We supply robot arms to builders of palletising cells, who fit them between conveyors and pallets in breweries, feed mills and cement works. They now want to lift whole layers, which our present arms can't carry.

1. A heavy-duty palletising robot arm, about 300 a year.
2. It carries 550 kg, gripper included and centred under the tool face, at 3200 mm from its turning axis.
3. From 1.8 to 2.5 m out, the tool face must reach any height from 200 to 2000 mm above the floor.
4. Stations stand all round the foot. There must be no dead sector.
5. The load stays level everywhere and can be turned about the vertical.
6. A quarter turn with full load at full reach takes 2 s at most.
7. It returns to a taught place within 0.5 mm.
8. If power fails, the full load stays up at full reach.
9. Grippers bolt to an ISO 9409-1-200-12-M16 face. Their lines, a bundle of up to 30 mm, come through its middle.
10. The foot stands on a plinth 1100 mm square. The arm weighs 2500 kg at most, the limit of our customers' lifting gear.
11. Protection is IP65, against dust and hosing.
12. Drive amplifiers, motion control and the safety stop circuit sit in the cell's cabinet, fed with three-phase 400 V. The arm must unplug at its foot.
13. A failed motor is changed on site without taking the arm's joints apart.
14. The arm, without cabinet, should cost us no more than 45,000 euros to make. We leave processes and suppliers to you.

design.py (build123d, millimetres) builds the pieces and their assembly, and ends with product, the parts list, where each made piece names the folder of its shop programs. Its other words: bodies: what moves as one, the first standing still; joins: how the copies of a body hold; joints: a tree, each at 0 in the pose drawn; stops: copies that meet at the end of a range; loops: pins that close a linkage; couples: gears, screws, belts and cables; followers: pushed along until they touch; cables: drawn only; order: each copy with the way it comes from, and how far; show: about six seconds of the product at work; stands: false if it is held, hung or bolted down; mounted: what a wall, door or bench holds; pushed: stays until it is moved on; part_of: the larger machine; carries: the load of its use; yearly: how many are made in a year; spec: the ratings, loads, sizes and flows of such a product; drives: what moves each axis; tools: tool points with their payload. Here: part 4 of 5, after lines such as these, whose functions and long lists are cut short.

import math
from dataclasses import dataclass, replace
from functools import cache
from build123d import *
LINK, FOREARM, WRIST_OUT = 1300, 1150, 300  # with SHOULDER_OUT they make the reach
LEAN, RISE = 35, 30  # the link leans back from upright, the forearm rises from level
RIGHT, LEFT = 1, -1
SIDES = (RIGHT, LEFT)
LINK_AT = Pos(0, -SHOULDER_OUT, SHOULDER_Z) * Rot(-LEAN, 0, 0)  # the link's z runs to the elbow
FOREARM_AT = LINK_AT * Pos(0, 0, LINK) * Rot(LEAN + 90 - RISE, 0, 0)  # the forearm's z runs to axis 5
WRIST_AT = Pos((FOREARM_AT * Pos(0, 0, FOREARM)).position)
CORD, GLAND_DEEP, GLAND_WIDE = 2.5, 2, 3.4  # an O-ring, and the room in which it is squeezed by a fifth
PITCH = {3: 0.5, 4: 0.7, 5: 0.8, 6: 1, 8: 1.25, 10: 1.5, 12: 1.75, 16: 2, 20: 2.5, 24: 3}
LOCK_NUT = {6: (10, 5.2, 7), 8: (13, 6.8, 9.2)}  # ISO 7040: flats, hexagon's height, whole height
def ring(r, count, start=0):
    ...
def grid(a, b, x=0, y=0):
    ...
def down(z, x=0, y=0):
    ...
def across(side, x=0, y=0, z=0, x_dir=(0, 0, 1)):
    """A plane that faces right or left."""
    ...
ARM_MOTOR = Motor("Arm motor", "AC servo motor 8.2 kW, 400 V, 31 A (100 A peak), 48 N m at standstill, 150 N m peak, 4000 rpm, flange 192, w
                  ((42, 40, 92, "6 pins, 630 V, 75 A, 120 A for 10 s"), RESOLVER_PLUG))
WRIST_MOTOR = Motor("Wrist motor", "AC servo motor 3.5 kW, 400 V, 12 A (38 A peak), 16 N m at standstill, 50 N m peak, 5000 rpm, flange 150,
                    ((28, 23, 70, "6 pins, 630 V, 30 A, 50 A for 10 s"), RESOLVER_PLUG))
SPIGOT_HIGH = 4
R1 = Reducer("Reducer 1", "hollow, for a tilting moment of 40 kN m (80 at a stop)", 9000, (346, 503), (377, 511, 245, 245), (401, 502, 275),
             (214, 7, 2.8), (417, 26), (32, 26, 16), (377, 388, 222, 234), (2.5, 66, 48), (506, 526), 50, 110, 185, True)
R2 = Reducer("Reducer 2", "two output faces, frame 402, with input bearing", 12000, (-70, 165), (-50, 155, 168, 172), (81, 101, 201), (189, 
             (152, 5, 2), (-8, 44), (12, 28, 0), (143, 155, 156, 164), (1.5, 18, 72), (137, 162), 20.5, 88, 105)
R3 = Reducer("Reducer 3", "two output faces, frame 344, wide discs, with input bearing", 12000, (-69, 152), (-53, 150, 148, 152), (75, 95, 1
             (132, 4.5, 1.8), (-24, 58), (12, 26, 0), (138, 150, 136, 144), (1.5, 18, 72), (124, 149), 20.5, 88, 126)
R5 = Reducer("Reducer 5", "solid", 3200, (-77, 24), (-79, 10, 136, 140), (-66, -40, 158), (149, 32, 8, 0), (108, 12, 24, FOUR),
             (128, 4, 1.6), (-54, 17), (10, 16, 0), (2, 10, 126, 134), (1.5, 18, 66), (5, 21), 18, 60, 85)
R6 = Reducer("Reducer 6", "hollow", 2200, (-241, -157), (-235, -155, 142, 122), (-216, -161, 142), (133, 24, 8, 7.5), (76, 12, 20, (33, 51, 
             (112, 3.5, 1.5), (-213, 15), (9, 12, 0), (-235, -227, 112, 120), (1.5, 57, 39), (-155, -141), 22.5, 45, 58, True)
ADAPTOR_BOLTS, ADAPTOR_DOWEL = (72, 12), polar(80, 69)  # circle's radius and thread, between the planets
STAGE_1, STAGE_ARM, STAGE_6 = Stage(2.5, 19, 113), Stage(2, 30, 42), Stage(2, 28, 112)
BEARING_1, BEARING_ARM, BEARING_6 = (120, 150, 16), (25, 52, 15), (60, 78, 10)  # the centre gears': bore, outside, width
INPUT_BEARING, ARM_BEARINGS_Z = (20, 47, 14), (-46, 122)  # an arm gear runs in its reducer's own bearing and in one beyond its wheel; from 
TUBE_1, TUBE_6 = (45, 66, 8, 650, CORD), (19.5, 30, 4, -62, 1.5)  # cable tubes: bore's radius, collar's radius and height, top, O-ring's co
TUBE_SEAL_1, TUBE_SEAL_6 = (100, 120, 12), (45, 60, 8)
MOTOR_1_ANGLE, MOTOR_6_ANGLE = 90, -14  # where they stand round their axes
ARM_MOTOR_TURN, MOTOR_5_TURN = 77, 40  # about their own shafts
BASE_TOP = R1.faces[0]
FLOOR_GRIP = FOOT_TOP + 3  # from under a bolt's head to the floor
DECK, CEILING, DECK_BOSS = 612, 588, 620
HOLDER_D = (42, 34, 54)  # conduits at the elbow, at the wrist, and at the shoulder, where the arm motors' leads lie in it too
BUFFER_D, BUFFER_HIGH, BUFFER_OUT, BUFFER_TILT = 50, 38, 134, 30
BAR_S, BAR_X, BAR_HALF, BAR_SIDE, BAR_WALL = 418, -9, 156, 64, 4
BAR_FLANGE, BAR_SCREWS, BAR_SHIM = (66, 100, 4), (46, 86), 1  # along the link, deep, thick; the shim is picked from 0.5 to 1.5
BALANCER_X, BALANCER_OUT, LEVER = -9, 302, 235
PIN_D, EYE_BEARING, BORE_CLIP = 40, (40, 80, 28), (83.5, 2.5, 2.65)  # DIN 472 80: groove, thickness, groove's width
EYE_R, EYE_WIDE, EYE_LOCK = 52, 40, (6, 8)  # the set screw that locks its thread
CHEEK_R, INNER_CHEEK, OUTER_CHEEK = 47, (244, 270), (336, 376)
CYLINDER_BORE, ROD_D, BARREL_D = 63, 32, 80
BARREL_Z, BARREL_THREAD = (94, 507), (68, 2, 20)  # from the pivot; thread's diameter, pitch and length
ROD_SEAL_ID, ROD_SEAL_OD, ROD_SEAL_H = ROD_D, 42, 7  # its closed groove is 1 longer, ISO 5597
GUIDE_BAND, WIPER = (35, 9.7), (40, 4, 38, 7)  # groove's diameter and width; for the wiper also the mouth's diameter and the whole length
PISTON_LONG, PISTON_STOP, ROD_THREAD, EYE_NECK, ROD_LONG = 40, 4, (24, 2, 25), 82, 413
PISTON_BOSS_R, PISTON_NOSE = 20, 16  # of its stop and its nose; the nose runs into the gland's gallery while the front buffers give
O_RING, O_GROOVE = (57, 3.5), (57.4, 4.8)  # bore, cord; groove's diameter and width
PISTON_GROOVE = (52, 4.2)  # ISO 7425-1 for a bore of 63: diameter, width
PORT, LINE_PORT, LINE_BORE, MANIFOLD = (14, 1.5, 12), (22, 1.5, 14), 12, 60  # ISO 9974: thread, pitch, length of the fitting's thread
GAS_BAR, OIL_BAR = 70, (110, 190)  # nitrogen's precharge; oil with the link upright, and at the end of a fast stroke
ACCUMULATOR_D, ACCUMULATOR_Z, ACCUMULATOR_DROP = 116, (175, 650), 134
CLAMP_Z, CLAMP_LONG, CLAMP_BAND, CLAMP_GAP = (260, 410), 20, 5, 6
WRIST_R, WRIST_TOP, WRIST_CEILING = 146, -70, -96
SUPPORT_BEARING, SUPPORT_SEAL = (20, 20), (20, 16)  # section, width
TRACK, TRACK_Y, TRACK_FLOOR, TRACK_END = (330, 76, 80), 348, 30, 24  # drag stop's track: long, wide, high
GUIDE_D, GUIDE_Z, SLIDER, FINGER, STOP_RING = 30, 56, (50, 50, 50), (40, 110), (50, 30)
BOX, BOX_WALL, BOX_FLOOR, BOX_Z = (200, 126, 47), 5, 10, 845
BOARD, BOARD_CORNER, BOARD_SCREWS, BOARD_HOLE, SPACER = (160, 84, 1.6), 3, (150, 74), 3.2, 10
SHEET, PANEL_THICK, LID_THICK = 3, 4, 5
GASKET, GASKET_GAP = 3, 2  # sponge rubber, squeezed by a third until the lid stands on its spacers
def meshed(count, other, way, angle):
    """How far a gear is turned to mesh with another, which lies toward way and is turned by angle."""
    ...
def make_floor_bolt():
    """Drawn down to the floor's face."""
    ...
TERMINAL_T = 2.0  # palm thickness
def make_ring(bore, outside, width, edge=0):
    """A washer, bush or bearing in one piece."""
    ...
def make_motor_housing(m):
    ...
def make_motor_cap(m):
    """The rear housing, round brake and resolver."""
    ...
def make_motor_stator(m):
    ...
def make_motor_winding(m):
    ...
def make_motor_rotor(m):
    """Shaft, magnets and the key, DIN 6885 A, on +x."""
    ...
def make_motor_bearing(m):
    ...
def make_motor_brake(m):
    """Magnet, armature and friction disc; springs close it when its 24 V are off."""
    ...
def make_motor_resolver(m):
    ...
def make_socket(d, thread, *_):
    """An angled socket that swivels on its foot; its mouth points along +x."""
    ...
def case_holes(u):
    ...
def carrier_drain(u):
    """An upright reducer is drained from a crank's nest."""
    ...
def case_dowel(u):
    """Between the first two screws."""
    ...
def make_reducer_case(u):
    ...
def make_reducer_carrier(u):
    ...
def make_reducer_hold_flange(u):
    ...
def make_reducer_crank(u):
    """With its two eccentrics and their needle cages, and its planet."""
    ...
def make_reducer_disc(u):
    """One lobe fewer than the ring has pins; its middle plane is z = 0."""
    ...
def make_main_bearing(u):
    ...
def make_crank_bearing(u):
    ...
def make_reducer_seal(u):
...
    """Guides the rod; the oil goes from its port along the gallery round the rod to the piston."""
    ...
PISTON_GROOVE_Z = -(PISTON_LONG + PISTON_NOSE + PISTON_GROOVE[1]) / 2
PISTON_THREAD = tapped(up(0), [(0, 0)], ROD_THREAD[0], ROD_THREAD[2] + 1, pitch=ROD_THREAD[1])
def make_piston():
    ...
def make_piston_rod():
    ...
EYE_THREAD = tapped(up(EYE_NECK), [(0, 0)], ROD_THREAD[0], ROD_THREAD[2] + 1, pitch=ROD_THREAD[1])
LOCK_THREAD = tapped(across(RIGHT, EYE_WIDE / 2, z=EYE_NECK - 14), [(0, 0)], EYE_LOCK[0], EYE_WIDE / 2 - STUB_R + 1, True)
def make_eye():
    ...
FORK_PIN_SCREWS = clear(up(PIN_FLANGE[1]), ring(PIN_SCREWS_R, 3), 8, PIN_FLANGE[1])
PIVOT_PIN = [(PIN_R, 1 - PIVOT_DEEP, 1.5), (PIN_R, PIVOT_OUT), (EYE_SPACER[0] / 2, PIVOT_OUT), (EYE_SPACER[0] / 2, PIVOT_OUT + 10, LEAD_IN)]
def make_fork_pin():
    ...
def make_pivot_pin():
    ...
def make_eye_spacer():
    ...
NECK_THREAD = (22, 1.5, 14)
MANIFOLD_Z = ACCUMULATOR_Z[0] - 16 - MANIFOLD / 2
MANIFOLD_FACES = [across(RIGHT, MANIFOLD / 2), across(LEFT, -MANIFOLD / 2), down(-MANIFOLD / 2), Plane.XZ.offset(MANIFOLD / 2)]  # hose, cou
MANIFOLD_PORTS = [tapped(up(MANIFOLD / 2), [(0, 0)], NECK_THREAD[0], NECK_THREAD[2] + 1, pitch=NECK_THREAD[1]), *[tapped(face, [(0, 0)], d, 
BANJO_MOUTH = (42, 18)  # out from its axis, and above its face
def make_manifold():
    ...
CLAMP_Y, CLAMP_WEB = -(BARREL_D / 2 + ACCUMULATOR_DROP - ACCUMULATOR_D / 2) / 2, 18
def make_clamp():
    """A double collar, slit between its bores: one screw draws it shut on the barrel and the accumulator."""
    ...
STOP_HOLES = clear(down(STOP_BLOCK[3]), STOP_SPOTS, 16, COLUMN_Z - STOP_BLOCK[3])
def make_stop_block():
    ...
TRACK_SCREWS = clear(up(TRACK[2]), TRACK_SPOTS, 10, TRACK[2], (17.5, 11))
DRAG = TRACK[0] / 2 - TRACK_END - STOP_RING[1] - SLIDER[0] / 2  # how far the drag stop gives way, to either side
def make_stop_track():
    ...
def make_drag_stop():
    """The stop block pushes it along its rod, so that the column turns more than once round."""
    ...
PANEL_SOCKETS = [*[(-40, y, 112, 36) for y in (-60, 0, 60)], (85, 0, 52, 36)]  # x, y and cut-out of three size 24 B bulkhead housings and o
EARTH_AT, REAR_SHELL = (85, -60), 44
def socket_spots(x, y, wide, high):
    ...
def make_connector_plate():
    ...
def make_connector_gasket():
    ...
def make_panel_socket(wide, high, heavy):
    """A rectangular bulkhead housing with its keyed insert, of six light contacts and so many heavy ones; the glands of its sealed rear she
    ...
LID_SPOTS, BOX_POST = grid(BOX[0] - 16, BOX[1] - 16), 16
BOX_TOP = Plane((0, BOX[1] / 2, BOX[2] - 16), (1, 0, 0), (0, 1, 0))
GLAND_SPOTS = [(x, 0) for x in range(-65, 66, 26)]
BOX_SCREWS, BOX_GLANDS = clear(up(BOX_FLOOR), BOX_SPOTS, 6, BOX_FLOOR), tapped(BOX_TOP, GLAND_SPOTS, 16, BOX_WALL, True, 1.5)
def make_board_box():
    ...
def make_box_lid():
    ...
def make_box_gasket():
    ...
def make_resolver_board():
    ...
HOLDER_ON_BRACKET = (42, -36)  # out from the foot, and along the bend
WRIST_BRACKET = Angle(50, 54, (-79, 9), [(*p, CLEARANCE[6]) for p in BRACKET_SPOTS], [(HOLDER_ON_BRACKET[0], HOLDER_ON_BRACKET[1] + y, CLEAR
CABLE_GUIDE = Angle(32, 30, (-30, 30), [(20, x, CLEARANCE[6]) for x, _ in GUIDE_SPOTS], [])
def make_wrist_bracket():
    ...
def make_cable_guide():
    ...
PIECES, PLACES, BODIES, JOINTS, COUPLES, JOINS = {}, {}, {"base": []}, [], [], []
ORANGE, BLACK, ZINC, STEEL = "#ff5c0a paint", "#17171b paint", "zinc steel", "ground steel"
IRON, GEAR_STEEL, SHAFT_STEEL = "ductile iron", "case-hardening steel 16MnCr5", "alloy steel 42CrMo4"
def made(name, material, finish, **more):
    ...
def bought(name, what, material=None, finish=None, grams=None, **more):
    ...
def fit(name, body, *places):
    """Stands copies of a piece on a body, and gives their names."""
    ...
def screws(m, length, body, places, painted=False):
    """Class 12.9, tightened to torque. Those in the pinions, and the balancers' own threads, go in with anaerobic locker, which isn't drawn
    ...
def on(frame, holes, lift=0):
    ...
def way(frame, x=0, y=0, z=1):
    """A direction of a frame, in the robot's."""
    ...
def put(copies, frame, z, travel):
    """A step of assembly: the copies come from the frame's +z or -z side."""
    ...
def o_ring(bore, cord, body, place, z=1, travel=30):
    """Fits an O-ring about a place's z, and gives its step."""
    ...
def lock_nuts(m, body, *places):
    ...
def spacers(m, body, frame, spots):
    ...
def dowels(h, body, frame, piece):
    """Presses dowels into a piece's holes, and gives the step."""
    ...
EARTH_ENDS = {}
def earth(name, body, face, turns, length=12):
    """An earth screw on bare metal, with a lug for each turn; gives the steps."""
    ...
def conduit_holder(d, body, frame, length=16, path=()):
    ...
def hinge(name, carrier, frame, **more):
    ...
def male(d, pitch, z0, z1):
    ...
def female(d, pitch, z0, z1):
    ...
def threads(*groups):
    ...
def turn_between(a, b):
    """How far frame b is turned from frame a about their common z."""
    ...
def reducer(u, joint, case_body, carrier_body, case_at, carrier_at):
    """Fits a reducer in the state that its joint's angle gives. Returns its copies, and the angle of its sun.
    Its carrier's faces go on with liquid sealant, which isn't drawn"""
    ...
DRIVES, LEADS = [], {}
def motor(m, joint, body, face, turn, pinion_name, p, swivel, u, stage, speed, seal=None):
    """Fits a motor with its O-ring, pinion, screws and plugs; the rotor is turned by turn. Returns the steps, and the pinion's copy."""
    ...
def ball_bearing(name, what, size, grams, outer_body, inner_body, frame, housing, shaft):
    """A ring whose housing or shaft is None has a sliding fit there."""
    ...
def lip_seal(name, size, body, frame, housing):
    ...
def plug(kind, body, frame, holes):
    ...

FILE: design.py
def hollow_drive(u, joint, case_body, carrier_body, frame, housing, g, gear_name, tube_name, tube_sizes, bearing, seal, seal_top):
    """Reducer, cable tube and centre gear of axis 1 or 6. Returns the steps that build them into their housing, and the gear's angle."""
    unit, angle = reducer(u, joint, case_body, carrier_body, frame, frame)
    spinning, gear_at = f"{joint} gear", frame * Rot(0, 0, angle)
    gear, tube = fit(made(gear_name, GEAR_STEEL, STEEL), spinning, gear_at), fit(made(tube_name, "steel C45", "blackened steel"), carrier_body, frame)
    floor, a, b = tube_groove(u, tube_sizes)
    sealed = {"group": tube_name, "steps": [{"put": tube}, o_ring(round(2 * floor - 0.2, 1), tube_sizes[4], carrier_body, frame * Pos(0, 0, (a + b) / 2), 1, 330)]}
    collar = [put(screws(5, 16, carrier_body, on(frame, COLLAR_SCREWS)), frame, -1, 30)] if u is R1 else []
    what = "thin section bearing {} x {} x {}, radial".format(*bearing)
    lower, upper = [ball_bearing(f"{gear_name} bearing", what, bearing, 560 if u is R1 else 100, body, spinning, frame * Pos(0, 0, z), None, gear[0])
                    for body, (_, z, _) in zip((carrier_body, case_body), g.journals)]
    # on the bench both bearings are pressed onto the gear by their inner rings; the outer rings slide into their seats, between two shoulders
    bench = {"group": spinning, "steps": [{"put": gear}, put(lower, frame, -1, 30), put(upper, frame, 1, 30)]}
    hinge(spinning, case_body, frame * Pos(0, 0, g.journals[1][1] + 5))
    COUPLES.append({"follows": spinning, "drive": joint, "ratio": -u.ratio if case_body == joint else u.ratio, "between": [gear[0], f"{u.name} crank-1"]})
    ring_screws = screws(u.bolts[2], 130 if u is R1 else 90, case_body, on(frame, case_holes(u)), True)
    drain = plug("Oil plug" if u is R1 else "Small plug", carrier_body, frame, carrier_drain(u)[0])
    inside = [{"put": unit}, dowels(case_dowel(u), case_body, frame, unit[0]), *drain, sealed, put([f"@{tube_name}"], frame, -1, 330), *collar, bench, put([f"@{spinning}"], frame, 1, 200)]
    closing = lip_seal(f"{tube_name} seal", seal, case_body, frame * Pos(0, 0, seal_top - seal[2]), housing)
    case_seal = o_ring(2 * (u.case[3] - CORD), CORD, case_body, frame * Pos(0, 0, u.case[1] + GLAND_DEEP / 2), -1)
    return [case_seal, {"group": u.name, "steps": inside}, put([f"@{u.name}"], frame, -1, 130), put(ring_screws, frame, -1, 140), put(closing, frame, 1, 50)], angle


def spur_pair(joint, stage, pinion_copy, gear_copy):
    COUPLES.append({"follows": f"{joint} rotor", "drive": f"{joint} gear", "ratio": -stage.ratio, "between": [pinion_copy, gear_copy]})


def arm_drive(u, joint, name, case_body, case_at, left_at, swivel, speed):
    """Axis 2 or 3. Returns the steps that fill its housing, those that screw on each link half, and those for its motor."""
    end = (R2, R3).index(u)
    carrier_at, hub_at = [LINK_AT * hubs(side)[end][1].location for side in SIDES]
    unit, angle = reducer(u, joint, case_body, "link", case_at, carrier_at)
    face, spinning = carrier_at * Pos(0, 0, u.faces[1]), f"{joint} gear"
    gear = fit(made("Arm gear", GEAR_STEEL, STEEL), spinning, face * Rot(0, 0, angle))
    foot = face * Pos(0, 0, SPIGOT_HIGH)
    adaptor = fit(made("Motor adaptor", IRON, BLACK), "link", foot)
    outer = ball_bearing("Arm gear bearing", "BEARING 6205", BEARING_ARM, 0, "link", spinning, face * Pos(0, 0, ARM_BEARINGS_Z[1]), None, gear[0])
    hinge(spinning, "link", face * Pos(0, 0, ARM_BEARINGS_Z[1] + BEARING_ARM[2] / 2))
    COUPLES.append({"follows": spinning, "drive": f"{joint} crank 1", "ratio": -u.gears[2] / u.gears[1], "between": [gear[0], f"{u.name} crank-1"]})
    lid, shaft = fit(made(f"{name} cover", IRON, ORANGE), case_body, left_at), fit(made(f"{name} hub", IRON, "blackened steel"), "link", hub_at)
    size = support_bearing(u)
    bearing = ball_bearing(f"{name} bearing", "thin section bearing {:g} x {:g} x {:g}, radial".format(*size), size, 8 * size[0], case_body, "link", left_at * Pos(0, 0, hub_steps(u)[0][1]), lid[0], shaft[0])
    seal = lip_seal(f"{name} seal", support_seal(u), case_body, left_at * Pos(0, 0, u.case[1] - SUPPORT_SEAL[1]), lid[0])
    rings = [screws(u.bolts[2], 50, case_body, on(frame, case_holes(u)), True) for frame in (case_at, left_at)]
    inside = [{"put": unit}, dowels(case_dowel(u), case_body, case_at, unit[0])]
    stretched = [o_ring(2 * u.case[2] - 1, CORD, case_body, frame * Pos(0, 0, u.flange[0] - GLAND_DEEP / 2), -1, travel) for frame, travel in ((case_at, 160), (left_at, 30))]
    JOINS.extend([step["put"][0], spigot, "press"] for step, spigot in zip(stretched, (unit[0], lid[0])))  # they are stretched onto their spigots
    # on the bench the bearing is pressed onto the hub by its inner ring; in the housing the hub finds the carrier's spigot, and the cover follows it before it is screwed down
    bench = [{"put": shaft}, *[dowels(h, "link", hub_at, shaft[0]) for h in hub_dowels(u)], put(bearing, left_at, -1, 100), put(lid, left_at, -1, 110), put(seal, left_at, 1, 50), stretched[1]]
    filling = [{"group": u.name, "steps": inside + stretched[:1]}, put([f"@{u.name}"], face, 1, 200), put(rings[0], face, 1, 90),
               {"group": f"{name} cover", "steps": bench}, put([f"@{name} cover"], left_at, 1, 60), put(rings[1], left_at, 1, 90)]
    halves = [put(screws(u.output[1], length, "link", on(LINK_AT, hub_screws(side)[end])), frame, 1, length + 200) for side, length, frame in ((RIGHT, 65, face), (LEFT, (160, 140)[end], hub_at))]
    groups = [{"group": spinning, "steps": [{"put": gear}, put(outer, face, 1, 30)]}, put([f"@{spinning}"], face, 1, 220),
              {"group": f"{name} adaptor", "steps": [{"put": adaptor}, dowels(ADAPTOR_CLOCK, "link", foot, adaptor[0]), o_ring(round(2 * ADAPTOR_GROOVE[0]), CORD, "link", foot * Pos(0, 0, sum(ADAPTOR_GROOVE[1:]) / 2), -1)]}]
    body_turn = ARM_MOTOR_TURN + 90 * end
    steps, pinion_copy = motor(ARM_MOTOR, joint, "link", foot * ADAPTOR_FACE.location * Rot(0, 0, 90 * end), meshed(STAGE_ARM.pinion, STAGE_ARM.wheel, 180, angle) - body_turn, "Arm pinion", PINION_ARM, swivel,
                               u, STAGE_ARM, speed, 2 * (ADAPTOR_SEAT[1][0] - CORD))
    spur_pair(joint, STAGE_ARM, pinion_copy, gear[0])
    return filling, halves, [*groups, put([f"@{name} adaptor"], face, 1, 240), put(screws(ADAPTOR_BOLTS[1], 50, "link", on(foot, ADAPTOR_SCREWS)), face, 1, 180), *steps]


HERE = Location()
AXIS_2, AXIS_3, AXIS_5, AXIS_6_AT = drum(RIGHT).location, FOREARM_AT * across(RIGHT).location, WRIST_AT * across(RIGHT).location, WRIST_AT * AXIS_6.location
hinge("column", "base", Pos(0, 0, R1.discs[0]), range=[-185, 185])
hinge("link", "column", AXIS_2, range=[LEAN - 40, LEAN + 95])  # the ears meet their buffers at 41 back and 98.5 forward, and the balancers have stroke to 105
hinge("forearm", "link", AXIS_3, range=[RISE - LEAN - 90, RISE - LEAN + 65])  # 0 to 155 from straight; the wings meet the horns' buffers at -4 and the front ears at 158

hinge("wrist", "forearm", AXIS_5 * Pos(0, 0, R5.discs[0]), range=[RISE - 160, RISE - 5])
hinge("flange", "wrist", AXIS_6_AT * Pos(0, 0, R6.discs[0]), range=[-350, 350])

# ---- base, with the connector plate and the drag stop
base = fit(made("Base", IRON, BLACK), "base", HERE)
washers = fit(bought("Floor washer", "ISO7089 M24"), "base", *FOOT_HOLES.places())
floor_bolts = fit(bought("Floor bolt", "foundation bolt M24, hexagon head, class 8.8, drawn down to the floor", "bolt steel 23MnB4", ZINC, 230, hosted=True, threads=[male(24, PITCH[24], -8, -FLOOR_GRIP)]), "base", *FOOT_HOLES.places(4))
anchoring = [{"put": [copy], "path": [(0, 0, 70), (x, y, 0)]} for copies in (washers, floor_bolts) for copy, (x, y) in zip(copies, FOOT_HOLES.spots)]
PANEL_AT = JUNCTION_FACE.location * Pos(0, 0, GASKET_GAP)
panel_steps = [{"put": fit(made("Connector plate", "mild steel S235", BLACK), "base", PANEL_AT)}]
MOTOR_CONNECTOR = ("Motor connector", "rectangular connector 24 B, bulkhead, 6 contacts of 100 A at 690 V, 6 of 16 A and earth, with sealed rear shell and glands")
for (name, what), (x, y, wide, high) in zip([MOTOR_CONNECTOR] * 3 + [("Data connector", "rectangular connector 6 B, bulkhead, 6 contacts, 50 V, 10 A, with sealed rear shell and gland")], PANEL_SOCKETS):
    panel_steps += [put(fit(bought(name, what, "aluminium A380", "grey paint", 5 * wide), "base", PANEL_AT * Pos(x, y, PANEL_THICK)), PANEL_AT, 1, 60),
                    put(screws(4, 8, "base", [PANEL_AT * Pos(*p, PANEL_THICK + 4) for p in socket_spots(x, y, wide, high)]), PANEL_AT, 1, 40)]
panel_steps += [*earth("plate", "base", PANEL_AT * down(0, *EARTH_AT).location, (0,), 25),  # the stud is tight in the plate's thread; the cell's earth goes between its two nuts
                *[lock_nuts(6, "base", PANEL_AT * Pos(*EARTH_AT, PANEL_THICK + k * (LOCK_NUT[6][2] + TERMINAL_T))) for k in range(2)]]
panel_steps = [put(fit(made("Connector gasket", "foam", "black rubber"), "base", JUNCTION_FACE.location), PANEL_AT, 1, 20), spacers(6, "base", JUNCTION_FACE.location, PANEL_SCREWS),
               {"group": "connector plate", "steps": panel_steps}, put(["@connector plate"], PANEL_AT, 1, 70),
               put(screws(6, 16, "base", [PANEL_AT * Pos(*p, PANEL_THICK) for p in PANEL_SCREWS]), PANEL_AT, 1, 30)]
TRACK_AT = Pos(0, TRACK_Y, BASE_TOP)
GUIDE_AT = TRACK_AT * across(RIGHT, z=GUIDE_Z).location
track, guide = fit(made("Stop track", "steel C45", BLACK), "base", TRACK_AT), fit(bought("Guide rod", f"hardened shaft {GUIDE_D} h6 x {TRACK[0]}, tempered core", SHAFT_STEEL, STEEL, 1830), "base", GUIDE_AT * Pos(0, 0, -TRACK[0] / 2))
stop_rings = fit(bought("Stop ring", "polyurethane ring spring {} x {} x {}, 90 Shore A".format(GUIDE_D, *STOP_RING), "TPU", "#f2f2ee plastic", 46), "base", *[GUIDE_AT * Pos(0, 0, s * (DRAG + SLIDER[0] / 2 + STOP_RING[1] / 2) - STOP_RING[1] / 2) for s in SIDES])
drag_stop = fit(made("Drag stop", SHAFT_STEEL, "blackened steel"), "drag stop", TRACK_AT)
JOINS += [[c, guide[0], "press"] for c in track + stop_rings]
JOINTS.append({"name": "drag stop", "type": "slide", "on": "base", "moves": "drag stop", "at": tuple(GUIDE_AT.position), "axis": way(GUIDE_AT), "range": [-DRAG, DRAG]})
track_steps = [dowels(TRACK_DOWELS, "base", HERE, base[0]), {"group": "drag stop", "steps": [{"put": track}, put(stop_rings + drag_stop, HERE, 1, 70), put(guide, GUIDE_AT, 1, TRACK[0] + 10)]}, put(["@drag stop"], HERE, 1, 40), put(screws(10, 90, "base", on(TRACK_AT, TRACK_SCREWS)), HERE, 1, 110)]
HOLDER_AT = HOLDER_SEAT.location
track_steps += [put(fit(made("Cartridge holder", "steel C45", BLACK), "base", HOLDER_AT), HERE, 1, 20), put(screws(8, 60, "base", on(HOLDER_AT, HOLDER_BOLTS)), HERE, 1, 70)]

# ---- column, with the drives of axes 1 and 2 and the resolver board
column = fit(made("Column", IRON, ORANGE), "column", HERE)
drive_1, angle_1 = hollow_drive(R1, "column", "column", "base", HERE, column[0], GEAR_1, "Column gear", "Column tube", TUBE_1, BEARING_1, TUBE_SEAL_1, DECK_BOSS)
motor_1, pinion_1 = motor(ARM_MOTOR, "column", "column", MOTOR_1_FACE.location * Rot(0, 0, 180), meshed(STAGE_1.pinion, STAGE_1.wheel, MOTOR_1_ANGLE + 180, angle_1) - 180, "Column pinion", PINION_1, 0, R1, STAGE_1, 90)
spur_pair("column", STAGE_1, pinion_1, "Column gear-1")
stop_block = fit(made("Stop block", "steel C45", ORANGE), "column", HERE)
bought("Buffer", f"polyurethane stop buffer {BUFFER_D} x {BUFFER_HIGH}, stud M10", "TPU", "#f2f2ee plastic", 110, threads=[male(10, PITCH[10], 0, -18)])
column_steps = [{"put": column}, *drive_1, dowels(STOP_DOWELS, "column", HERE, column[0]), put(stop_block, HERE, -1, 80), put(screws(16, 90, "column", STOP_HOLES.places(), True), HERE, -1, 100),
                *[put(fit("Buffer", "column", *h.places()), h.face.location, 1, 25) for h in (FRONT_BUFFERS, REAR_BUFFERS)],
                *[step for kind, h in (("Oil plug", DRUM_FILLER), ("Drain valve", DRUM_DRAIN), ("Oil plug", DECK_FILLER), ("Gauge cartridge", DRUM_CARTRIDGE)) for step in plug(kind, "column", HERE, h[0])],
                *conduit_holder(HOLDER_D[2], "column", COLUMN_HOLDER, path=[(0, 130, 0), (0, 0, 300)]), *earth("column", "column", COLUMN_EARTH.face.location, (70, -110))]
base_screws = screws(R1.output[1], 70, "base", BASE_SCREWS.places())
drive_2, halves_2, motor_2 = arm_drive(R2, "link", "Shoulder", "column", AXIS_2, drum(LEFT).location, 0, 75)
BOX_AT = BOX_FACE.location
BOARD_AT = BOX_AT * Pos(0, 0, BOX_FLOOR + SPACER)
bought("Standoff", f"male-female hexagon standoff M3 x {SPACER}, brass", "brass C360", "brass", 2, threads=[male(3, PITCH[3], 0, -4.5), female(3, PITCH[3], SPACER, SPACER - 6)])
bought("Bonded seal", "bonded seal M6, 6.7 x 11 x 1, nitrile, 400 bar", "mild steel S235", ZINC, 0.4)
bought("Cable gland", "brass cable gland M16 x 1.5, IP68", "brass C360", "nickel", 22, threads=[male(16, 1.5, 0, -6)])
box_steps = [put(fit(made("Board box", "aluminium 6061-T6", BLACK), "column", BOX_AT), BOX_AT, 1, 30), put(fit("Bonded seal", "column", *on(BOX_AT, BOX_SCREWS)), BOX_AT, 1, 50),
             put(screws(6, 20, "column", on(BOX_AT, BOX_SCREWS, 1)), BOX_AT, 1, 70),
             put(fit("Cable gland", "column", *on(BOX_AT, BOX_GLANDS)), HERE, 1, 20), put(fit("Standoff", "column", *[BOX_AT * Pos(*p, BOX_FLOOR) for p in grid(*BOARD_SCREWS)]), BOX_AT, 1, 50),
             put(fit(made("Resolver board", "FR4", "green"), "column", BOARD_AT), BOX_AT, 1, 40), put(screws(3, 6, "column", [BOARD_AT * Pos(*p, BOARD[2]) for p in grid(*BOARD_SCREWS)]), BOX_AT, 1, 40),
             put(fit(made("Box gasket", "foam", "black rubber"), "column", BOX_AT * Pos(0, 0, BOX[2])), BOX_AT, 1, 20), spacers(4, "column", BOX_AT * Pos(0, 0, BOX[2]), LID_SPOTS),
             put(fit(made("Box lid", "aluminium 5052-H32", BLACK), "column", BOX_AT * Pos(0, 0, BOX[2] + GASKET_GAP)), BOX_AT, 1, 20),
             put(screws(4, 16, "column", [BOX_AT * Pos(*p, BOX[2] + GASKET_GAP + LID_THICK) for p in LID_SPOTS]), BOX_AT, 1, 25)]

# ---- link halves and crossbar
right_link, left_link = fit(made("Right link", IRON, ORANGE), "link", LINK_AT), fit(made("Left link", IRON, ORANGE), "link", LINK_AT)
BAR_ENDS = [LINK_AT * bar_face(side).offset(BAR_SHIM * (side == RIGHT)).location for side in SIDES]
shim = fit(made("Crossbar shim", "stainless steel 304", "steel"), "link", LINK_AT * bar_face(RIGHT).location)
bar, bar_flanges = fit(made("Crossbar", "mild steel S235", BLACK), "link", BAR_ENDS[0] * Pos(0, 0, BAR_FLANGE[2] + BAR_LONG / 2)), fit(made("Crossbar flange", "mild steel S235", BLACK), "link", *BAR_ENDS)
JOINS += [[flange, bar[0], "weld"] for flange in bar_flanges]  # MIG fillets
bar_steps = [{"group": "crossbar", "steps": [{"put": bar}, *[put([flange], end, -1, 20) for flange, end in zip(bar_flanges, BAR_ENDS)]]}, *[{"put": copies, "from": way(LINK_AT, 0, -1, 0), "travel": 260} for copies in (["@crossbar"], shim)],
             *[{"put": screws(6, 16, "link", [end * Pos(i * BAR_SCREWS[0] / 2, j * BAR_SCREWS[1] / 2, BAR_FLANGE[2]) for i in SIDES]), "path": [way(end, z=30), way(end, 0, 200 * j, 0)]} for end in BAR_ENDS for j in SIDES]]
link_steps = {side: [put(fit("Buffer", "link", *on(LINK_AT, horn_buffer(side))), LINK_AT * horn_buffer(side).face.location, 1, 25),
                     *[step for d, place in link_holders(side) for step in conduit_holder(d, "link", LINK_AT * place, path=[way(LINK_AT, z=50 if place.position.Z > LINK / 2 else -50), (side * 200, 0, 0)])]] for side in SIDES}
right_steps = [{"put": right_link}, *[dowels(h, "link", LINK_AT, right_link[0]) for h in link_dowels(RIGHT)], *plug("Gauge seat", "link", LINK_AT, EAR_SEAT), *plug("Gauge cartridge", "link", LINK_AT, ELBOW_CARTRIDGE[0])]
link_steps[LEFT] += conduit_holder(HOLDER_D[0], "link", LINK_AT * LINK_HOLDER)

# ---- forearm, with the reducers of axes 3 and 5
forearm = fit(made("Forearm", IRON, ORANGE), "forearm", FOREARM_AT)
drive_3, halves_3, motor_3 = arm_drive(R3, "forearm", "Elbow", "forearm", AXIS_3, FOREARM_AT * across(LEFT).location, -12, 80)
CASE_5_AT = FOREARM_AT * across(RIGHT, z=FOREARM).location
unit_5, angle_5 = reducer(R5, "wrist", "forearm", "wrist", CASE_5_AT, AXIS_5)
forearm_steps = [{"put": forearm}, *drive_3, o_ring(2 * (R5.case[2] - CORD), CORD, "forearm", CASE_5_AT * Pos(0, 0, R5.case[0] - GLAND_DEEP / 2)),
                 {"group": R5.name, "steps": [{"put": unit_5}, dowels(case_dowel(R5), "forearm", CASE_5_AT, unit_5[0])]},
                 put([f"@{R5.name}"], AXIS_5, 1, 40), put(screws(R5.bolts[2], 40, "forearm", on(CASE_5_AT, case_holes(R5)), True), AXIS_5, 1, 70),
                 *conduit_holder(HOLDER_D[0], "forearm", FOREARM_AT * FOREARM_HOLDER), *conduit_holder(HOLDER_D[1], "forearm", FOREARM_AT * HEAD_HOLDER, path=[way(FOREARM_AT, 0, 0, 30), (-120, 0, 0)]),
                 *earth("forearm", "forearm", FOREARM_AT * FOREARM_EARTH.face.location, (0,)),
                 *[step for kind, h in (("Oil plug", ROOT_FILLER[0]), ("Drain valve", ROOT_DRAIN[0]), *[("Small plug", port[0]) for port in HEAD_PORTS], ("Gauge seat", WING_SEAT)) for step in plug(kind, "forearm", FOREARM_AT, h)]]

# ---- wrist, with both its motors and the drive of axis 6
wrist = fit(made("Wrist housing", IRON, ORANGE), "wrist", WRIST_AT)
drive_6, angle_6 = hollow_drive(R6, "flange", "wrist", "flange", AXIS_6_AT, wrist[0], GEAR_6, "Flange gear", "Flange tube", TUBE_6, BEARING_6, TUBE_SEAL_6, WRIST_TOP + 3)
motor_6, pinion_6 = motor(WRIST_MOTOR, "flange", "wrist", WRIST_AT * MOTOR_6_FACE.location * Rot(0, 0, -90), meshed(STAGE_6.pinion, STAGE_6.wheel, MOTOR_6_ANGLE + 180, angle_6) + 90, "Flange pinion", PINION_6, 0, R6, STAGE_6, 180)
spur_pair("flange", STAGE_6, pinion_6, "Flange gear-1")
MOTOR_5_AT = WRIST_AT * MOTOR_5_FACE.location
motor_5, pinion_5 = motor(WRIST_MOTOR, "wrist", "wrist", MOTOR_5_AT, angle_5 - turn_between(AXIS_5, MOTOR_5_AT), "Levelling pinion", PINION_5, 37, R5, None, 155)
COUPLES.append({"follows": "wrist rotor", "drive": "wrist crank 1", "ratio": -R5.gears[2] / R5.gears[1], "between": [pinion_5, f"{R5.name} crank-1"]})
tool = fit(made("Tool flange", "steel C45", "blackened steel"), "flange", AXIS_6_AT)
BRACKET_AT, CABLE_GUIDE_AT = WRIST_AT * BRACKET_FACE.location, WRIST_AT * GUIDE_FACE.location * Rot(0, 0, 90) * Pos(-CABLE_GUIDE.foot_holes[0][0], 0, 0)
WRIST_HOLDER = BRACKET_AT * Pos(-HOLDER_D[1] / 2 - 14, HOLDER_ON_BRACKET[1], HOLDER_ON_BRACKET[0]) * Rot(0, -90, 0)
wrist_steps = [{"put": wrist}, dowels(WRIST_DOWEL, "wrist", WRIST_AT, wrist[0]), *drive_6, {"group": "tool flange", "steps": [{"put": tool}, dowels(TOOL_CLOCK, "flange", AXIS_6_AT, tool[0])]},
               put(["@tool flange"], HERE, -1, 20), put(screws(R6.output[1], 30, "flange", on(AXIS_6_AT, TOOL_SCREWS)), HERE, -1, 50),
               *[step for kind, h in (("Oil plug", WRIST_FILLER[0]), ("Gauge cartridge", WRIST_CARTRIDGE[0]), ("Tie post", TIE_POST)) for step in plug(kind, "wrist", WRIST_AT, h)],
               put(fit(made("Wrist bracket", "steel DC01", ZINC), "wrist", BRACKET_AT), BRACKET_AT, 1, 20), put(screws(6, 12, "wrist", [BRACKET_AT * Pos(*p, SHEET) for p in BRACKET_SPOTS]), BRACKET_AT, 1, 20),
               *conduit_holder(HOLDER_D[1], "wrist", WRIST_HOLDER, 20), lock_nuts(6, "wrist", *[BRACKET_AT * across(RIGHT, SHEET, y, z).location for z, y, _ in WRIST_BRACKET.leg_holes]),
               put(fit(made("Cable guide", "steel DC01", ZINC), "wrist", CABLE_GUIDE_AT), HERE, 1, 20), put(screws(6, 12, "wrist", [CABLE_GUIDE_AT * Pos(x, y, SHEET) for x, y, _ in CABLE_GUIDE.foot_holes]), HERE, 1, 20)]
wrist_screws = screws(R5.output[1], 50, "wrist", on(WRIST_AT, WRIST_SCREWS))

# ---- balancers, filled and bled upright on the bench: 2313 mm2 of each piston pull on a lever of 235; over the link's range that leaves drive 2 at most 11.5 kN m of the 27 that weight and payload ask
LOOPS, HOSES, FLOWS, balancer_steps = [], [], [], []
stub_thread = lambda z, sign: male(*ROD_THREAD[:2], z + sign * RELIEF, z + sign * ROD_THREAD[2])
barrel_thread = lambda kind, z, sign, start: kind(*BARREL_THREAD[:2], z + sign * start, z + sign * BARREL_THREAD[2])
made("Barrel", "structural steel S355", BLACK, threads=[barrel_thread(female, BARREL_Z[0], 1, 0), barrel_thread(female, BARREL_Z[1], -1, 0)])
made("Barrel cap", "steel C45", "blackened steel", threads=[stub_thread(EYE_NECK, -1), barrel_thread(male, BARREL_Z[0], 1, RELIEF), *threads(BREATHER_THREAD)])
made("Gland", "cast iron", "blackened steel", threads=[barrel_thread(male, BARREL_Z[1], -1, RELIEF), *threads(GLAND_PORT, BLEED_PORT)])
made("Piston", "cast iron", "steel", threads=threads(PISTON_THREAD))
made("Piston rod", SHAFT_STEEL, "chrome", threads=[stub_thread(0, -1), stub_thread(ROD_LONG, 1)])
made("Eye", "steel C45", "blackened steel", threads=threads(EYE_THREAD, LOCK_THREAD))
made("Manifold", "steel C45", ZINC, threads=threads(*MANIFOLD_PORTS))
bought("Bore circlip", f"bore circlip DIN 472 {EYE_BEARING[1]} x {BORE_CLIP[1]}", "spring steel", "blackened steel", 22, flexible=True)
made("Eye spacer", "steel C45", "blackened steel")
bought("Wiper", f"snap-in rod wiper {ROD_D} x {WIPER[0]} x {WIPER[1]} / {WIPER[3]}, NBR", "rubber NBR", "black rubber", 3)
bought("Guide band", f"split rod guide ring {ROD_D} x {GUIDE_BAND[0]} x {GUIDE_BAND[1]}, ISO 10766", "acetal (POM)", "black plastic", 2, flexible=True)
bought("Set screw", "ISO4026 M{}x{}".format(*EYE_LOCK))
bought("Piston seal", f"compact piston seal {CYLINDER_BORE} x {PISTON_GROOVE[0]} x {PISTON_GROOVE[1]}, NBR with back-up rings, 400 bar", "rubber NBR", "black rubber", 4)
bought("Breather", "sintered bronze breather M6", "brass C360", "brass", 4, threads=[male(6, PITCH[6], 0, -6)])
bought("Rod seal", f"hydraulic rod seal {ROD_SEAL_ID} x {ROD_SEAL_OD} x {ROD_SEAL_H}, polyurethane u-cup, 400 bar", "TPU", "blue rubber", 4)
bought("Accumulator", f"hydraulic bladder accumulator 3.5 l, 250 bar, nitrogen at {GAS_BAR} bar", SHAFT_STEEL, "black paint", 6500, threads=[male(*NECK_THREAD[:2], MANIFOLD_Z + MANIFOLD / 2, MANIFOLD_Z + MANIFOLD / 2 - NECK_THREAD[2])])
for name, what, grams, (d, pitch, long) in (("Banjo", "banjo hose fitting M22 x 1.5, DN 12, 315 bar, with seals", 220, LINE_PORT), ("Test coupling", "screw-on test coupling M14 x 1.5 with seal and cap, 630 bar, to fill, bleed and let down", 60, PORT),
                                           ("Gauge", "back-entry pressure gauge 50, 0 to 250 bar, M14 x 1.5, with seal", 130, PORT), ("Bursting disc", "bursting disc plug M14 x 1.5, 250 bar, with seal", 40, PORT)):
    bought(name, what, "mild steel S235", ZINC, grams, threads=[male(d, pitch, 0, -long)])

for side, hand in zip(SIDES, ("right", "left")):
    barrel_body, rod_body = f"{hand} balancer", f"{hand} rod"
    rear, front = pivot(side).location, LINK_AT * fork(side).location
    span = front.position - rear.position
    frame = Pos((rear * Pos(0, 0, BALANCER_OUT)).position) * Rot(math.degrees(math.atan2(-span.Y, span.Z)), 0, 0)
    outward, piston_at = frame * Rot(0, 0, 90 - 90 * side), frame * Pos(0, 0, span.length - EYE_NECK - ROD_LONG)
    eyes_at, vessel_at = (outward, outward * Pos(0, 0, span.length) * Rot(180, 0, 0)), frame * Pos(0, -ACCUMULATOR_DROP, 0)
    manifold_at = vessel_at * Pos(0, 0, MANIFOLD_Z) * Rot(0, 0, 90 - 90 * side)
    eyes = [fit("Eye", body, place)[0] for body, place in zip((barrel_body, rod_body), eyes_at)]
    bearings = []
    for eye, body, pin_body, place, ways in zip(eyes, (barrel_body, rod_body), ("column", "link"), eyes_at, ([LEFT], SIDES)):
        flanks = {s: place * across(s, s * EYE_BEARING[2] / 2).location for s in SIDES}
        rings = ball_bearing("Eye bearing", "sealed spherical roller bearing {} x {} x {}, greased, C 96 kN".format(*EYE_BEARING), EYE_BEARING, 570, body, pin_body, flanks[LEFT] * Rot(180, 0, 0), eye, None)
        clip = fit("Bore circlip", body, flanks[RIGHT] * Pos(0, 0, 0.05))
        JOINS.append([clip[0], eye, "snap"])
        bearings.append([put(rings, flanks[RIGHT], 1, 50), put(clip, flanks[RIGHT], 1, 20), *[put(fit("Eye spacer", pin_body, flanks[s]), flanks[s], 1, 20) for s in ways]])
    barrel, gland, vessel = fit("Barrel", barrel_body, frame), fit("Gland", barrel_body, outward), fit("Accumulator", barrel_body, vessel_at)
    rod_seal = fit("Rod seal", barrel_body, frame * down(ROD_SEAL_Z).location)
    band, wiper = fit("Guide band", barrel_body, frame * Pos(0, 0, GUIDE_BAND_Z + 0.1)), fit("Wiper", barrel_body, frame * Pos(0, 0, WIPER_Z))
    JOINS += [[ring_in_groove[0], gland[0], "snap"] for ring_in_groove in (rod_seal, band, wiper)]
    banjos_at = [outward * GLAND_PORT.face.location * Rot(0, 0, 180), manifold_at * MANIFOLD_FACES[0].location * Rot(0, 0, -65 * side)]
    HOSES.append([(barrel_body, place * across(RIGHT, BANJO_MOUTH[0], 0, BANJO_MOUTH[1]).location) for place in banjos_at] + [frame * Pos(side * 62, -8, 0)])
    mouths = [place * Pos(BANJO_MOUTH[0] - 2, 0, BANJO_MOUTH[1]) for place in banjos_at]  # the hose joins these two
    FLOWS += [{"of": "oil", "bar": OIL_BAR[1], "in": tuple(a.position), "out": tuple(b.position), "bore": bore}
              for a, b, bore in ((vessel_at * Pos(0, 0, ACCUMULATOR_Z[0] + 30), mouths[1], 10), (mouths[0], frame * Pos(0, 24, GLAND_Z[0] - 20), 5))]
    piston, piston_rod = fit("Piston", rod_body, piston_at), fit("Piston rod", rod_body, piston_at)
    steps = [{"put": piston_rod}, put(piston, frame, -1, 40), put(fit("Piston seal", rod_body, piston_at * Pos(0, 0, PISTON_GROOVE_Z + 0.4)), frame, -1, 40),
             {"group": f"{hand} gland", "steps": [{"put": gland}, put(rod_seal, frame, 1, 30), put(band, frame, -1, 90), put(wiper, frame, 1, 20), o_ring(*O_RING, barrel_body, frame * Pos(0, 0, GLAND_GROOVE_Z + O_GROOVE[1] / 2), -1)]},
             put(barrel, frame, -1, 400), put([f"@{hand} gland"], frame, 1, 260), put(fit("Barrel cap", barrel_body, frame), frame, -1, 40), {"put": vessel, "from": way(frame, 0, -1, 0), "travel": 30}]
    for z in CLAMP_Z[::-1]:
        clamp = fit(made("Clamp", "aluminium 6061-T6", "black anodised aluminium"), barrel_body, frame * Pos(0, 0, z))
        JOINS += [[clamp[0], gripped[0], "clamp"] for gripped in (barrel, vessel)]
        steps.append(put(clamp, frame, -1, z + 60))
        head, nut = [frame * Pos(0, 0, z) * across(s, s * CLAMP_WEB, CLAMP_Y).location for s in (side, -side)]
        steps += [put(screws(8, 50, barrel_body, [head]), head, 1, 80), lock_nuts(8, barrel_body, nut)]
    locks = [put(fit("Set screw", body, place), place, 1, 25) for body, eye_at in zip((barrel_body, rod_body), eyes_at) for place in on(eye_at, LOCK_THREAD, STUB_R + EYE_LOCK[1] - EYE_WIDE / 2)]
    steps += [put(eyes[:1], frame, -1, 40), locks[0], *bearings[0], put(fit("Manifold", barrel_body, manifold_at), frame, -1, 20)]
    steps += [put(fit(name, barrel_body, place), place, 1, 15) for name, place in (*zip(("Banjo", "Banjo"), banjos_at), *zip(("Test coupling", "Gauge", "Bursting disc"), [manifold_at * f.location for f in MANIFOLD_FACES[1:]]),
                                                                                   ("Test coupling", outward * BLEED_PORT.face.location), ("Breather", frame * BREATHER_THREAD.face.location))]
    fork_pin_at, pivot_pin_at = front * Pos(0, 0, OUTER_CHEEK[1]), rear * Pos(0, 0, PIVOT_FACE)
    # the front eye is pinned into the fork first; the cylinder comes from the side, and its rod is turned into the eye before the pressure goes on
    balancer_steps += [{"group": f"{hand} eye", "steps": [{"put": eyes[1:]}, *bearings[1]]}, put([f"@{hand} eye"], frame, -1, 130),
                       put(fit(made("Fork pin", SHAFT_STEEL, ZINC), "link", fork_pin_at), front, 1, 140), put(screws(8, 20, "link", on(fork_pin_at, FORK_PIN_SCREWS)), front, 1, 30),
                       {"group": barrel_body, "steps": steps}, {"put": [f"@{barrel_body}"], "path": [way(frame, z=-ROD_THREAD[2] - 3), (side * 400, 0, 0)]}, locks[1],
                       put(fit(made("Pivot pin", SHAFT_STEEL, STEEL), "column", pivot_pin_at), rear, 1, 135), put(screws(12, 140, "column", [pivot_pin_at * Pos(0, 0, PIVOT_PIN[-1][1])]), rear, 1, 155)]
    JOINTS += [{"name": barrel_body, "type": "hinge", "on": "column", "moves": barrel_body, "at": tuple(frame.position), "axis": (1, 0, 0), "range": [-28, 3]},
               {"name": rod_body, "type": "slide", "on": barrel_body, "moves": rod_body, "at": tuple((frame * Pos(0, 0, PORT_Z)).position), "axis": way(frame),
                "range": [CAP_OUTSIDE[-1][1] + PISTON_LONG + PISTON_STOP + EYE_NECK + ROD_LONG - span.length, GLAND_Z[0] + PISTON_NOSE + EYE_NECK + ROD_LONG - span.length]}]
    LOOPS.append({"between": [rod_body, "link"], "at": tuple(eyes_at[1].position), "axis": (1, 0, 0)})

# the base stands on trestles until its screws are in from below; only then is it anchored
ORDER = [{"put": base}, *earth("base", "base", BASE_EARTH.face.location, (0, 150)), dowels(BASE_DOWEL, "base", HERE, base[0]), *track_steps,
         {"group": "column", "steps": column_steps}, put(["@column"], HERE, 1, 120), put(base_screws, HERE, -1, 80), *anchoring, *plug("Gauge cartridge", "base", HOLDER_AT, HOLDER_PORT[0]), *motor_1, *drive_2,
         {"group": "right link", "steps": right_steps}, put(["@right link"], AXIS_2, 1, 120), halves_2[0],
         {"group": "forearm", "steps": forearm_steps}, put(["@forearm"], AXIS_2, -1, 120), halves_3[0],
         put(left_link, AXIS_2, -1, 120), halves_2[1], halves_3[1], *bar_steps, *link_steps[RIGHT], *link_steps[LEFT], *motor_2, *motor_3,
         {"group": "wrist", "steps": wrist_steps}, put(["@wrist"], AXIS_5, 1, 330), put(wrist_screws, AXIS_5, 1, 100), *motor_5, *motor_6, *balancer_steps, *box_steps, *panel_steps]


# ================================================================ harness
def stations(body, frame, *points):
    """Points on a body, in a frame; one of six numbers has its direction with it."""
    return [(body, (frame * Pos(p[:3])).position, Vector(way(frame, *p[3:])) if p[3:] else None) for p in points]


def aimed(route):
    """Gives each point without a direction the one between its neighbours."""
    legs = [(b[1] - a[1]) / (b[1] - a[1]).length ** 2 for a, b in zip(route, route[1:])]
    return [(body, p, (heading or before + after).normalized()) for (body, p, heading), before, after in zip(route, legs[:1] + legs, legs + legs[-1:])]


def beside(route, a, b, closing=0):
    """One lead of a bundle, a and b off its middle line; it closes in where the arm motors' leads have left."""
    lead, across_it = [], Vector(1, 0, 0)
    for k, (body, p, heading) in enumerate(aimed(route)):
        b += closing * (k == len(SHOULDER_CONDUIT))
        across_it = (across_it - heading * across_it.dot(heading)).normalized()
        lead.append((body, p + across_it * a + heading.cross(across_it) * b, heading))
    return lead


def cable(d, route, finish="black rubber"):
    return {"d": d, "finish": finish, "through": [[body, [round(v, 1) for v in p], [round(v, 3) for v in heading]] for body, p, heading in aimed(route)]}


def into_plug(joint, body, k):
    return stations(body, LEADS[joint][k], (0, 0, 12, 0, 0, -1), (0, 0, 0, 0, 0, -1))


def lug(name, k, sense):
    """A lead's end: sense is 1 where it starts, -1 where it ends."""
    return stations(*EARTH_ENDS[name][k], (0, 0, 0, 0, 0, sense))


def out_of_box(k):
    """From the board's k-th socket through its gland, and over the column's rim."""
    x, level = GLAND_SPOTS[k][0], BOX_TOP.origin.Z
    return stations("column", BOX_AT, (x, BOARD[1] / 2 - 6, level - 3, 0, 1, 0), (x, BOX[1] / 2, level, 0, 1, 0), (x, 90, level, 0, 1, 0), (x, 130, -16, 0, 0, -1), (x, 70, -90))


def through(holder, body, sense=1, aside=0):
    return stations(body, holder, *[(sense * x, aside, 0, sense, 0, 0) for x in (-22, 22)])


POWER_D, WRIST_POWER_D, SIGNAL_D, EARTH_D, HOSE_D = 19, 12, 7, 6, 20
RISER = stations("base", HERE, (0, 200, 160), (0, 84, 160), (0, 0, 334, 0, 0, 1)) + stations("column", HERE, (0, 0, TUBE_1[3] + 8, 0, 0, 1))  # water drips off its lowest bend
SHOULDER_CONDUIT = (through(COLUMN_HOLDER, "column") + stations("column", HERE, (-168, -304, 674), (-226, -380, 645), (-310, -442, 662)) + stations("link", HERE, (-328, -484, 786), (-324, -470, 920))
                    + through(LINK_AT * link_holders(LEFT)[0][1], "link"))
ELBOW_CONDUIT = (stations("link", LINK_AT, (-296, 40, 820), (-292, 150, 985)) + through(LINK_AT * LINK_HOLDER, "link")
                 + stations("forearm", HERE, (-336, 428, 1850), (-348, 300, 1984), (-355, 102, 2079, 0, -0.8, 0.6), (-326, 43, 2131))
                 + stations("forearm", FOREARM_AT * FOREARM_HOLDER, (-18, 0, 0, 1, 0, 0), (22, 0, 0, 1, 0, 0)))
IN_FOREARM = stations("forearm", FOREARM_AT, (-112, 94, 394), (-44, 80, 480), (-50, 30, 700), (-122, 0, 950))
WRIST_CONDUIT = (through(FOREARM_AT * HEAD_HOLDER, "forearm") + stations("forearm", FOREARM_AT, (-184, 0, 1186)) + stations("forearm", WRIST_AT, (-264, -80, 66)) + stations("wrist", WRIST_AT, (-306, -182, 54), (-290, -296, -24))
                 + through(WRIST_HOLDER, "wrist", -1))
OVER_WRIST = stations("wrist", WRIST_AT, (-96, -324, -50), (-14, -272, -26), (66, -238, -22), (150, -232, -20))
TRUNK = SHOULDER_CONDUIT + stations("link", LINK_AT, (-318, 10, 560)) + ELBOW_CONDUIT + IN_FOREARM + WRIST_CONDUIT + OVER_WRIST
CROSSING = SHOULDER_CONDUIT + stations("link", LINK_AT, (-306, 4, 366), (-232, 0, BAR_S, 1, 0, 0), (214, 0, BAR_S, 1, 0, 0))
TO_SHOULDER = CROSSING + stations("link", LINK_AT, (294, 0, 340))
TO_ELBOW = CROSSING + stations("link", LINK_AT, (294, 0, 496), (300, 0, 800))
gripped = lambda k, sense, aside, *bends: through(LINK_AT * link_holders(RIGHT)[k][1], "link", sense, aside) + stations("link", LINK_AT, *bends)
# motor, its body, power lead's diameter, route, and for power and resolver: place in the bundle, last bends
BRANCHES = [("link", "link", POWER_D, TO_SHOULDER, ((-9.5, 8), gripped(0, -1, -4, (300, 12, 70))), ((-15.5, -4.5), gripped(0, -1, 10, (330, 0, 84)))),
            ("forearm", "link", POWER_D, TO_ELBOW, ((9.5, 8), gripped(1, 1, 4, (296, 0, 1222))), ((15.5, -4.5), gripped(1, 1, -10, (320, 70, 1240)))),
            ("wrist", "wrist", WRIST_POWER_D, TRUNK[:-2], ((-6, -7.5, 10), stations("wrist", WRIST_AT, (110, -210, -6), (166, -128, 22))), ((-3.6, -17, 10), stations("wrist", WRIST_AT, (104, -224, -24), (170, -160, -2)))),
            ("flange", "wrist", WRIST_POWER_D, TRUNK, ((6, -7.5, 10), stations("wrist", WRIST_AT, (228, -262, -24), (238, -326, -14))), ((3.6, -17, 10), stations("wrist", WRIST_AT, (220, -246, -6), (234, -296, 10))))]
RISER_PLACES, POWER_BENDS = ring(24, 7, 90), [(-70, -14, 744), (-62, -26, 724), (-62, -40, 752), (-50, -48, 738)]


def riser(k, socket, aside=0):
    """From a connector's rear shell, up through the column's tube."""
    x, y, _, _ = PANEL_SOCKETS[socket]
    return stations("base", PANEL_AT, (x + aside, y, PANEL_THICK - REAR_SHELL, 0, 0, -1)) + beside(RISER, *RISER_PLACES[k])


CABLES = [cable(HOLDER_D[2], SHOULDER_CONDUIT, "black plastic"), cable(HOLDER_D[0], ELBOW_CONDUIT, "black plastic"), cable(HOLDER_D[1], WRIST_CONDUIT, "black plastic")]  # corrugated conduits
for k, (joint, body, d, route, (power_place, power_end), (signal_place, signal_end)) in enumerate(BRANCHES):
    CABLES += [cable(d, riser(k, 1 + k % 2, 24 if k < 2 else -24) + stations("column", HERE, POWER_BENDS[k]) + beside(route, *power_place) + power_end + into_plug(joint, body, 0)),
               cable(SIGNAL_D, out_of_box(5 - k) + stations("column", HERE, (-150 + 9 * k, 220, 770), (-160 + 9 * k, -40, 712)) + beside(route, *signal_place) + signal_end + into_plug(joint, body, 1))]
CABLES += [cable(POWER_D, riser(4, 0) + into_plug("column", "column", 0)),
           cable(SIGNAL_D, out_of_box(0) + stations("column", HERE, (130, 250, 790), (120, 70, 735), (56, 47, 750)) + into_plug("column", "column", 1)),
           cable(SIGNAL_D, riser(5, 3) + stations("column", HERE, (64, 20, 716), (124, 120, 740), (116, 270, 800)) + [(body, p, heading and -heading) for body, p, heading in out_of_box(1)[::-1]]),
           cable(EARTH_D, lug("plate", 0, 1) + stations("base", HERE, (112, 360, 272), (90, 230, 274), (62, 146, 292)) + lug("base", 0, -1), "green rubber"),
           cable(EARTH_D, lug("base", 1, 1) + stations("base", HERE, (-44, 70, 270)) + beside(RISER, *RISER_PLACES[6])[2:] + stations("column", HERE, (-30, 36, 700), (-84, 52, 656)) + lug("column", 0, -1), "green rubber"),
           cable(EARTH_D, lug("column", 1, 1) + beside(SHOULDER_CONDUIT + stations("link", LINK_AT, (-318, 10, 560)) + ELBOW_CONDUIT, 0, 19, -9) + lug("forearm", 0, -1), "green rubber")]
for (body, gland_end), (_, manifold_end), middle in HOSES:
    CABLES.append(cable(HOSE_D, stations(body, gland_end, (0, 0, 0, 0, 0, 1)) + stations(body, middle, (0, 0, 386), (-2, -8, 290)) + stations(body, manifold_end, (0, 0, 0, 0, 0, -1))))


def placed(name, piece):
    return [place * piece for place in PLACES[name]]


if __name__ == "__main__":
    assembly = Compound(children=[
        *placed("Base", make_base()),  # Base
        *placed("Connector plate", make_connector_plate()),  # Connector plate
        *placed("Connector gasket", make_connector_gasket()),  # Connector gasket
        *placed("Stop track", make_stop_track()),  # Stop track
        *placed("Drag stop", make_drag_stop()),  # Drag stop
        *placed("Column", make_column()),  # Column
        *placed("Column gear", make_column_gear()),  # Column gear
        *placed("Column tube", make_column_tube()),  # Column tube
        *placed("Column pinion", make_column_pinion()),  # Column pinion
        *placed("Stop block", make_stop_block()),  # Stop block
        *placed("Arm gear", make_arm_gear()),  # Arm gear
        *placed("Cartridge holder", make_cartridge_holder()),  # Cartridge holder
        *placed("Shoulder cover", make_shoulder_cover()),  # Shoulder cover
        *placed("Shoulder hub", make_shoulder_hub()),  # Shoulder hub
        *placed("Motor adaptor", make_motor_adaptor()),  # Motor adaptor
        *placed("Arm pinion", make_arm_pinion()),  # Arm pinion
        *placed("Board box", make_board_box()),  # Board box
        *placed("Resolver board", make_resolver_board()),  # Resolver board
        *placed("Box gasket", make_box_gasket()),  # Box gasket
        *placed("Box lid", make_box_lid()),  # Box lid
        *placed("Right link", make_right_link()),  # Right link
        *placed("Left link", make_left_link()),  # Left link
        *placed("Crossbar shim", make_crossbar_shim()),  # Crossbar shim
        *placed("Crossbar", make_crossbar()),  # Crossbar
        *placed("Crossbar flange", make_crossbar_flange()),  # Crossbar flange
        *placed("Forearm", make_forearm()),  # Forearm
        *placed("Elbow cover", make_elbow_cover()),  # Elbow cover
        *placed("Elbow hub", make_elbow_hub()),  # Elbow hub
        *placed("Wrist housing", make_wrist_housing()),  # Wrist housing
        *placed("Flange gear", make_flange_gear()),  # Flange gear
        *placed("Flange tube", make_flange_tube()),  # Flange tube
        *placed("Flange pinion", make_flange_pinion()),  # Flange pinion
        *placed("Levelling pinion", make_levelling_pinion()),  # Levelling pinion
        *placed("Tool flange", make_tool_flange()),  # Tool flange
        *placed("Wrist bracket", make_wrist_bracket()),  # Wrist bracket
        *placed("Cable guide", make_cable_guide()),  # Cable guide
        *placed("Eye", make_eye()),  # Eye
        *placed("Barrel", make_barrel()),  # Barrel
        *placed("Gland", make_gland()),  # Gland
        *placed("Piston", make_piston()),  # Piston
        *placed("Piston rod", make_piston_rod()),  # Piston rod
        *placed("Barrel cap", make_barrel_cap()),  # Barrel cap
        *placed("Clamp", make_clamp()),  # Clamp
        *placed("Manifold", make_manifold()),  # Manifold
        *placed("Eye spacer", make_eye_spacer()),  # Eye spacer
        *placed("Pivot pin", make_pivot_pin()),  # Pivot pin
        *placed("Fork pin", make_fork_pin()),  # Fork pin
        *placed("Reducer 1 case", make_reducer_case(R1)),  # Reducer 1 case
        *placed("Reducer 1 seal", make_reducer_seal(R1)),  # Reducer 1 seal
        *placed("Reducer 1 carrier", make_reducer_carrier(R1)),  # Reducer 1 carrier
        *placed("Reducer 1 hold flange", make_reducer_hold_flange(R1)),  # Reducer 1 hold flange
        *placed("Reducer 1 main bearing", make_main_bearing(R1)),  # Reducer 1 main bearing
        *placed("Reducer 1 crank bearing", make_crank_bearing(R1)),  # Reducer 1 crank bearing
        *placed("Reducer 1 crank", make_reducer_crank(R1)),  # Reducer 1 crank
        *placed("Reducer 1 disc", make_reducer_disc(R1)),  # Reducer 1 disc
        *placed("Reducer 2 case", make_reducer_case(R2)),  # Reducer 2 case
        *placed("Reducer 2 seal", make_reducer_seal(R2)),  # Reducer 2 seal
        *placed("Reducer 2 carrier", make_reducer_carrier(R2)),  # Reducer 2 carrier
        *placed("Reducer 2 hold flange", make_reducer_hold_flange(R2)),  # Reducer 2 hold flange
        *placed("Reducer 2 main bearing", make_main_bearing(R2)),  # Reducer 2 main bearing
        *placed("Reducer 2 crank bearing", make_crank_bearing(R2)),  # Reducer 2 crank bearing
        *placed("Reducer 2 crank", make_reducer_crank(R2)),  # Reducer 2 crank
        *placed("Reducer 2 disc", make_reducer_disc(R2)),  # Reducer 2 disc

        *placed("Reducer 3 case", make_reducer_case(R3)),  # Reducer 3 case
        *placed("Reducer 3 seal", make_reducer_seal(R3)),  # Reducer 3 seal
        *placed("Reducer 3 carrier", make_reducer_carrier(R3)),  # Reducer 3 carrier
        *placed("Reducer 3 hold flange", make_reducer_hold_flange(R3)),  # Reducer 3 hold flange
        *placed("Reducer 3 main bearing", make_main_bearing(R3)),  # Reducer 3 main bearing
        *placed("Reducer 3 crank bearing", make_crank_bearing(R3)),  # Reducer 3 crank bearing
        *placed("Reducer 3 crank", make_reducer_crank(R3)),  # Reducer 3 crank
        *placed("Reducer 3 disc", make_reducer_disc(R3)),  # Reducer 3 disc
        *placed("Reducer 5 case", make_reducer_case(R5)),  # Reducer 5 case
        *placed("Reducer 5 seal", make_reducer_seal(R5)),  # Reducer 5 seal
        *placed("Reducer 5 carrier", make_reducer_carrier(R5)),  # Reducer 5 carrier
        *placed("Reducer 5 hold flange", make_reducer_hold_flange(R5)),  # Reducer 5 hold flange
        *placed("Reducer 5 main bearing", make_main_bearing(R5)),  # Reducer 5 main bearing
        *placed("Reducer 5 crank bearing", make_crank_bearing(R5)),  # Reducer 5 crank bearing
        *placed("Reducer 5 crank", make_reducer_crank(R5)),  # Reducer 5 crank
        *placed("Reducer 5 disc", make_reducer_disc(R5)),  # Reducer 5 disc
        *placed("Reducer 6 case", make_reducer_case(R6)),  # Reducer 6 case
        *placed("Reducer 6 seal", make_reducer_seal(R6)),  # Reducer 6 seal
        *placed("Reducer 6 carrier", make_reducer_carrier(R6)),  # Reducer 6 carrier
        *placed("Reducer 6 hold flange", make_reducer_hold_flange(R6)),  # Reducer 6 hold flange
        *placed("Reducer 6 main bearing", make_main_bearing(R6)),  # Reducer 6 main bearing
        *placed("Reducer 6 crank bearing", make_crank_bearing(R6)),  # Reducer 6 crank bearing
        *placed("Reducer 6 crank", make_reducer_crank(R6)),  # Reducer 6 crank
        *placed("Reducer 6 disc", make_reducer_disc(R6)),  # Reducer 6 disc
        *placed("Arm motor stator", make_motor_stator(ARM_MOTOR)),  # Arm motor stator
        *placed("Arm motor housing", make_motor_housing(ARM_MOTOR)),  # Arm motor housing
        *placed("Arm motor cap", make_motor_cap(ARM_MOTOR)),  # Arm motor cap
        *placed("Arm motor winding", make_motor_winding(ARM_MOTOR)),  # Arm motor winding
        *placed("Arm motor brake", make_motor_brake(ARM_MOTOR)),  # Arm motor brake
        *placed("Arm motor resolver", make_motor_resolver(ARM_MOTOR)),  # Arm motor resolver
        *placed("Arm motor bearing", make_motor_bearing(ARM_MOTOR)),  # Arm motor bearing
        *placed("Arm motor rotor", make_motor_rotor(ARM_MOTOR)),  # Arm motor rotor
        *placed("Arm motor power socket", make_socket(*ARM_MOTOR.plugs[0])),  # Arm motor power socket
        *placed("Arm motor resolver socket", make_socket(*ARM_MOTOR.plugs[1])),  # Arm motor resolver socket
        *placed("Wrist motor stator", make_motor_stator(WRIST_MOTOR)),  # Wrist motor stator
        *placed("Wrist motor housing", make_motor_housing(WRIST_MOTOR)),  # Wrist motor housing
        *placed("Wrist motor cap", make_motor_cap(WRIST_MOTOR)),  # Wrist motor cap
        *placed("Wrist motor winding", make_motor_winding(WRIST_MOTOR)),  # Wrist motor winding
        *placed("Wrist motor brake", make_motor_brake(WRIST_MOTOR)),  # Wrist motor brake
        *placed("Wrist motor resolver", make_motor_resolver(WRIST_MOTOR)),  # Wrist motor resolver
        *placed("Wrist motor bearing", make_motor_bearing(WRIST_MOTOR)),  # Wrist motor bearing
        *placed("Wrist motor rotor", make_motor_rotor(WRIST_MOTOR)),  # Wrist motor rotor
        *placed("Wrist motor power socket", make_socket(*WRIST_MOTOR.plugs[0])),  # Wrist motor power socket
        *placed("Wrist motor resolver socket", make_socket(*WRIST_MOTOR.plugs[1])),  # Wrist motor resolver socket
        *placed("Floor washer", make_ring(25, 44, 4)),  # Floor washer
        *placed("Floor bolt", make_floor_bolt()),  # Floor bolt
        *placed("Motor connector", make_panel_socket(*PANEL_SOCKETS[0][2:], 6)),  # Motor connector
        *placed("Data connector", make_panel_socket(*PANEL_SOCKETS[3][2:], 0)),  # Data connector
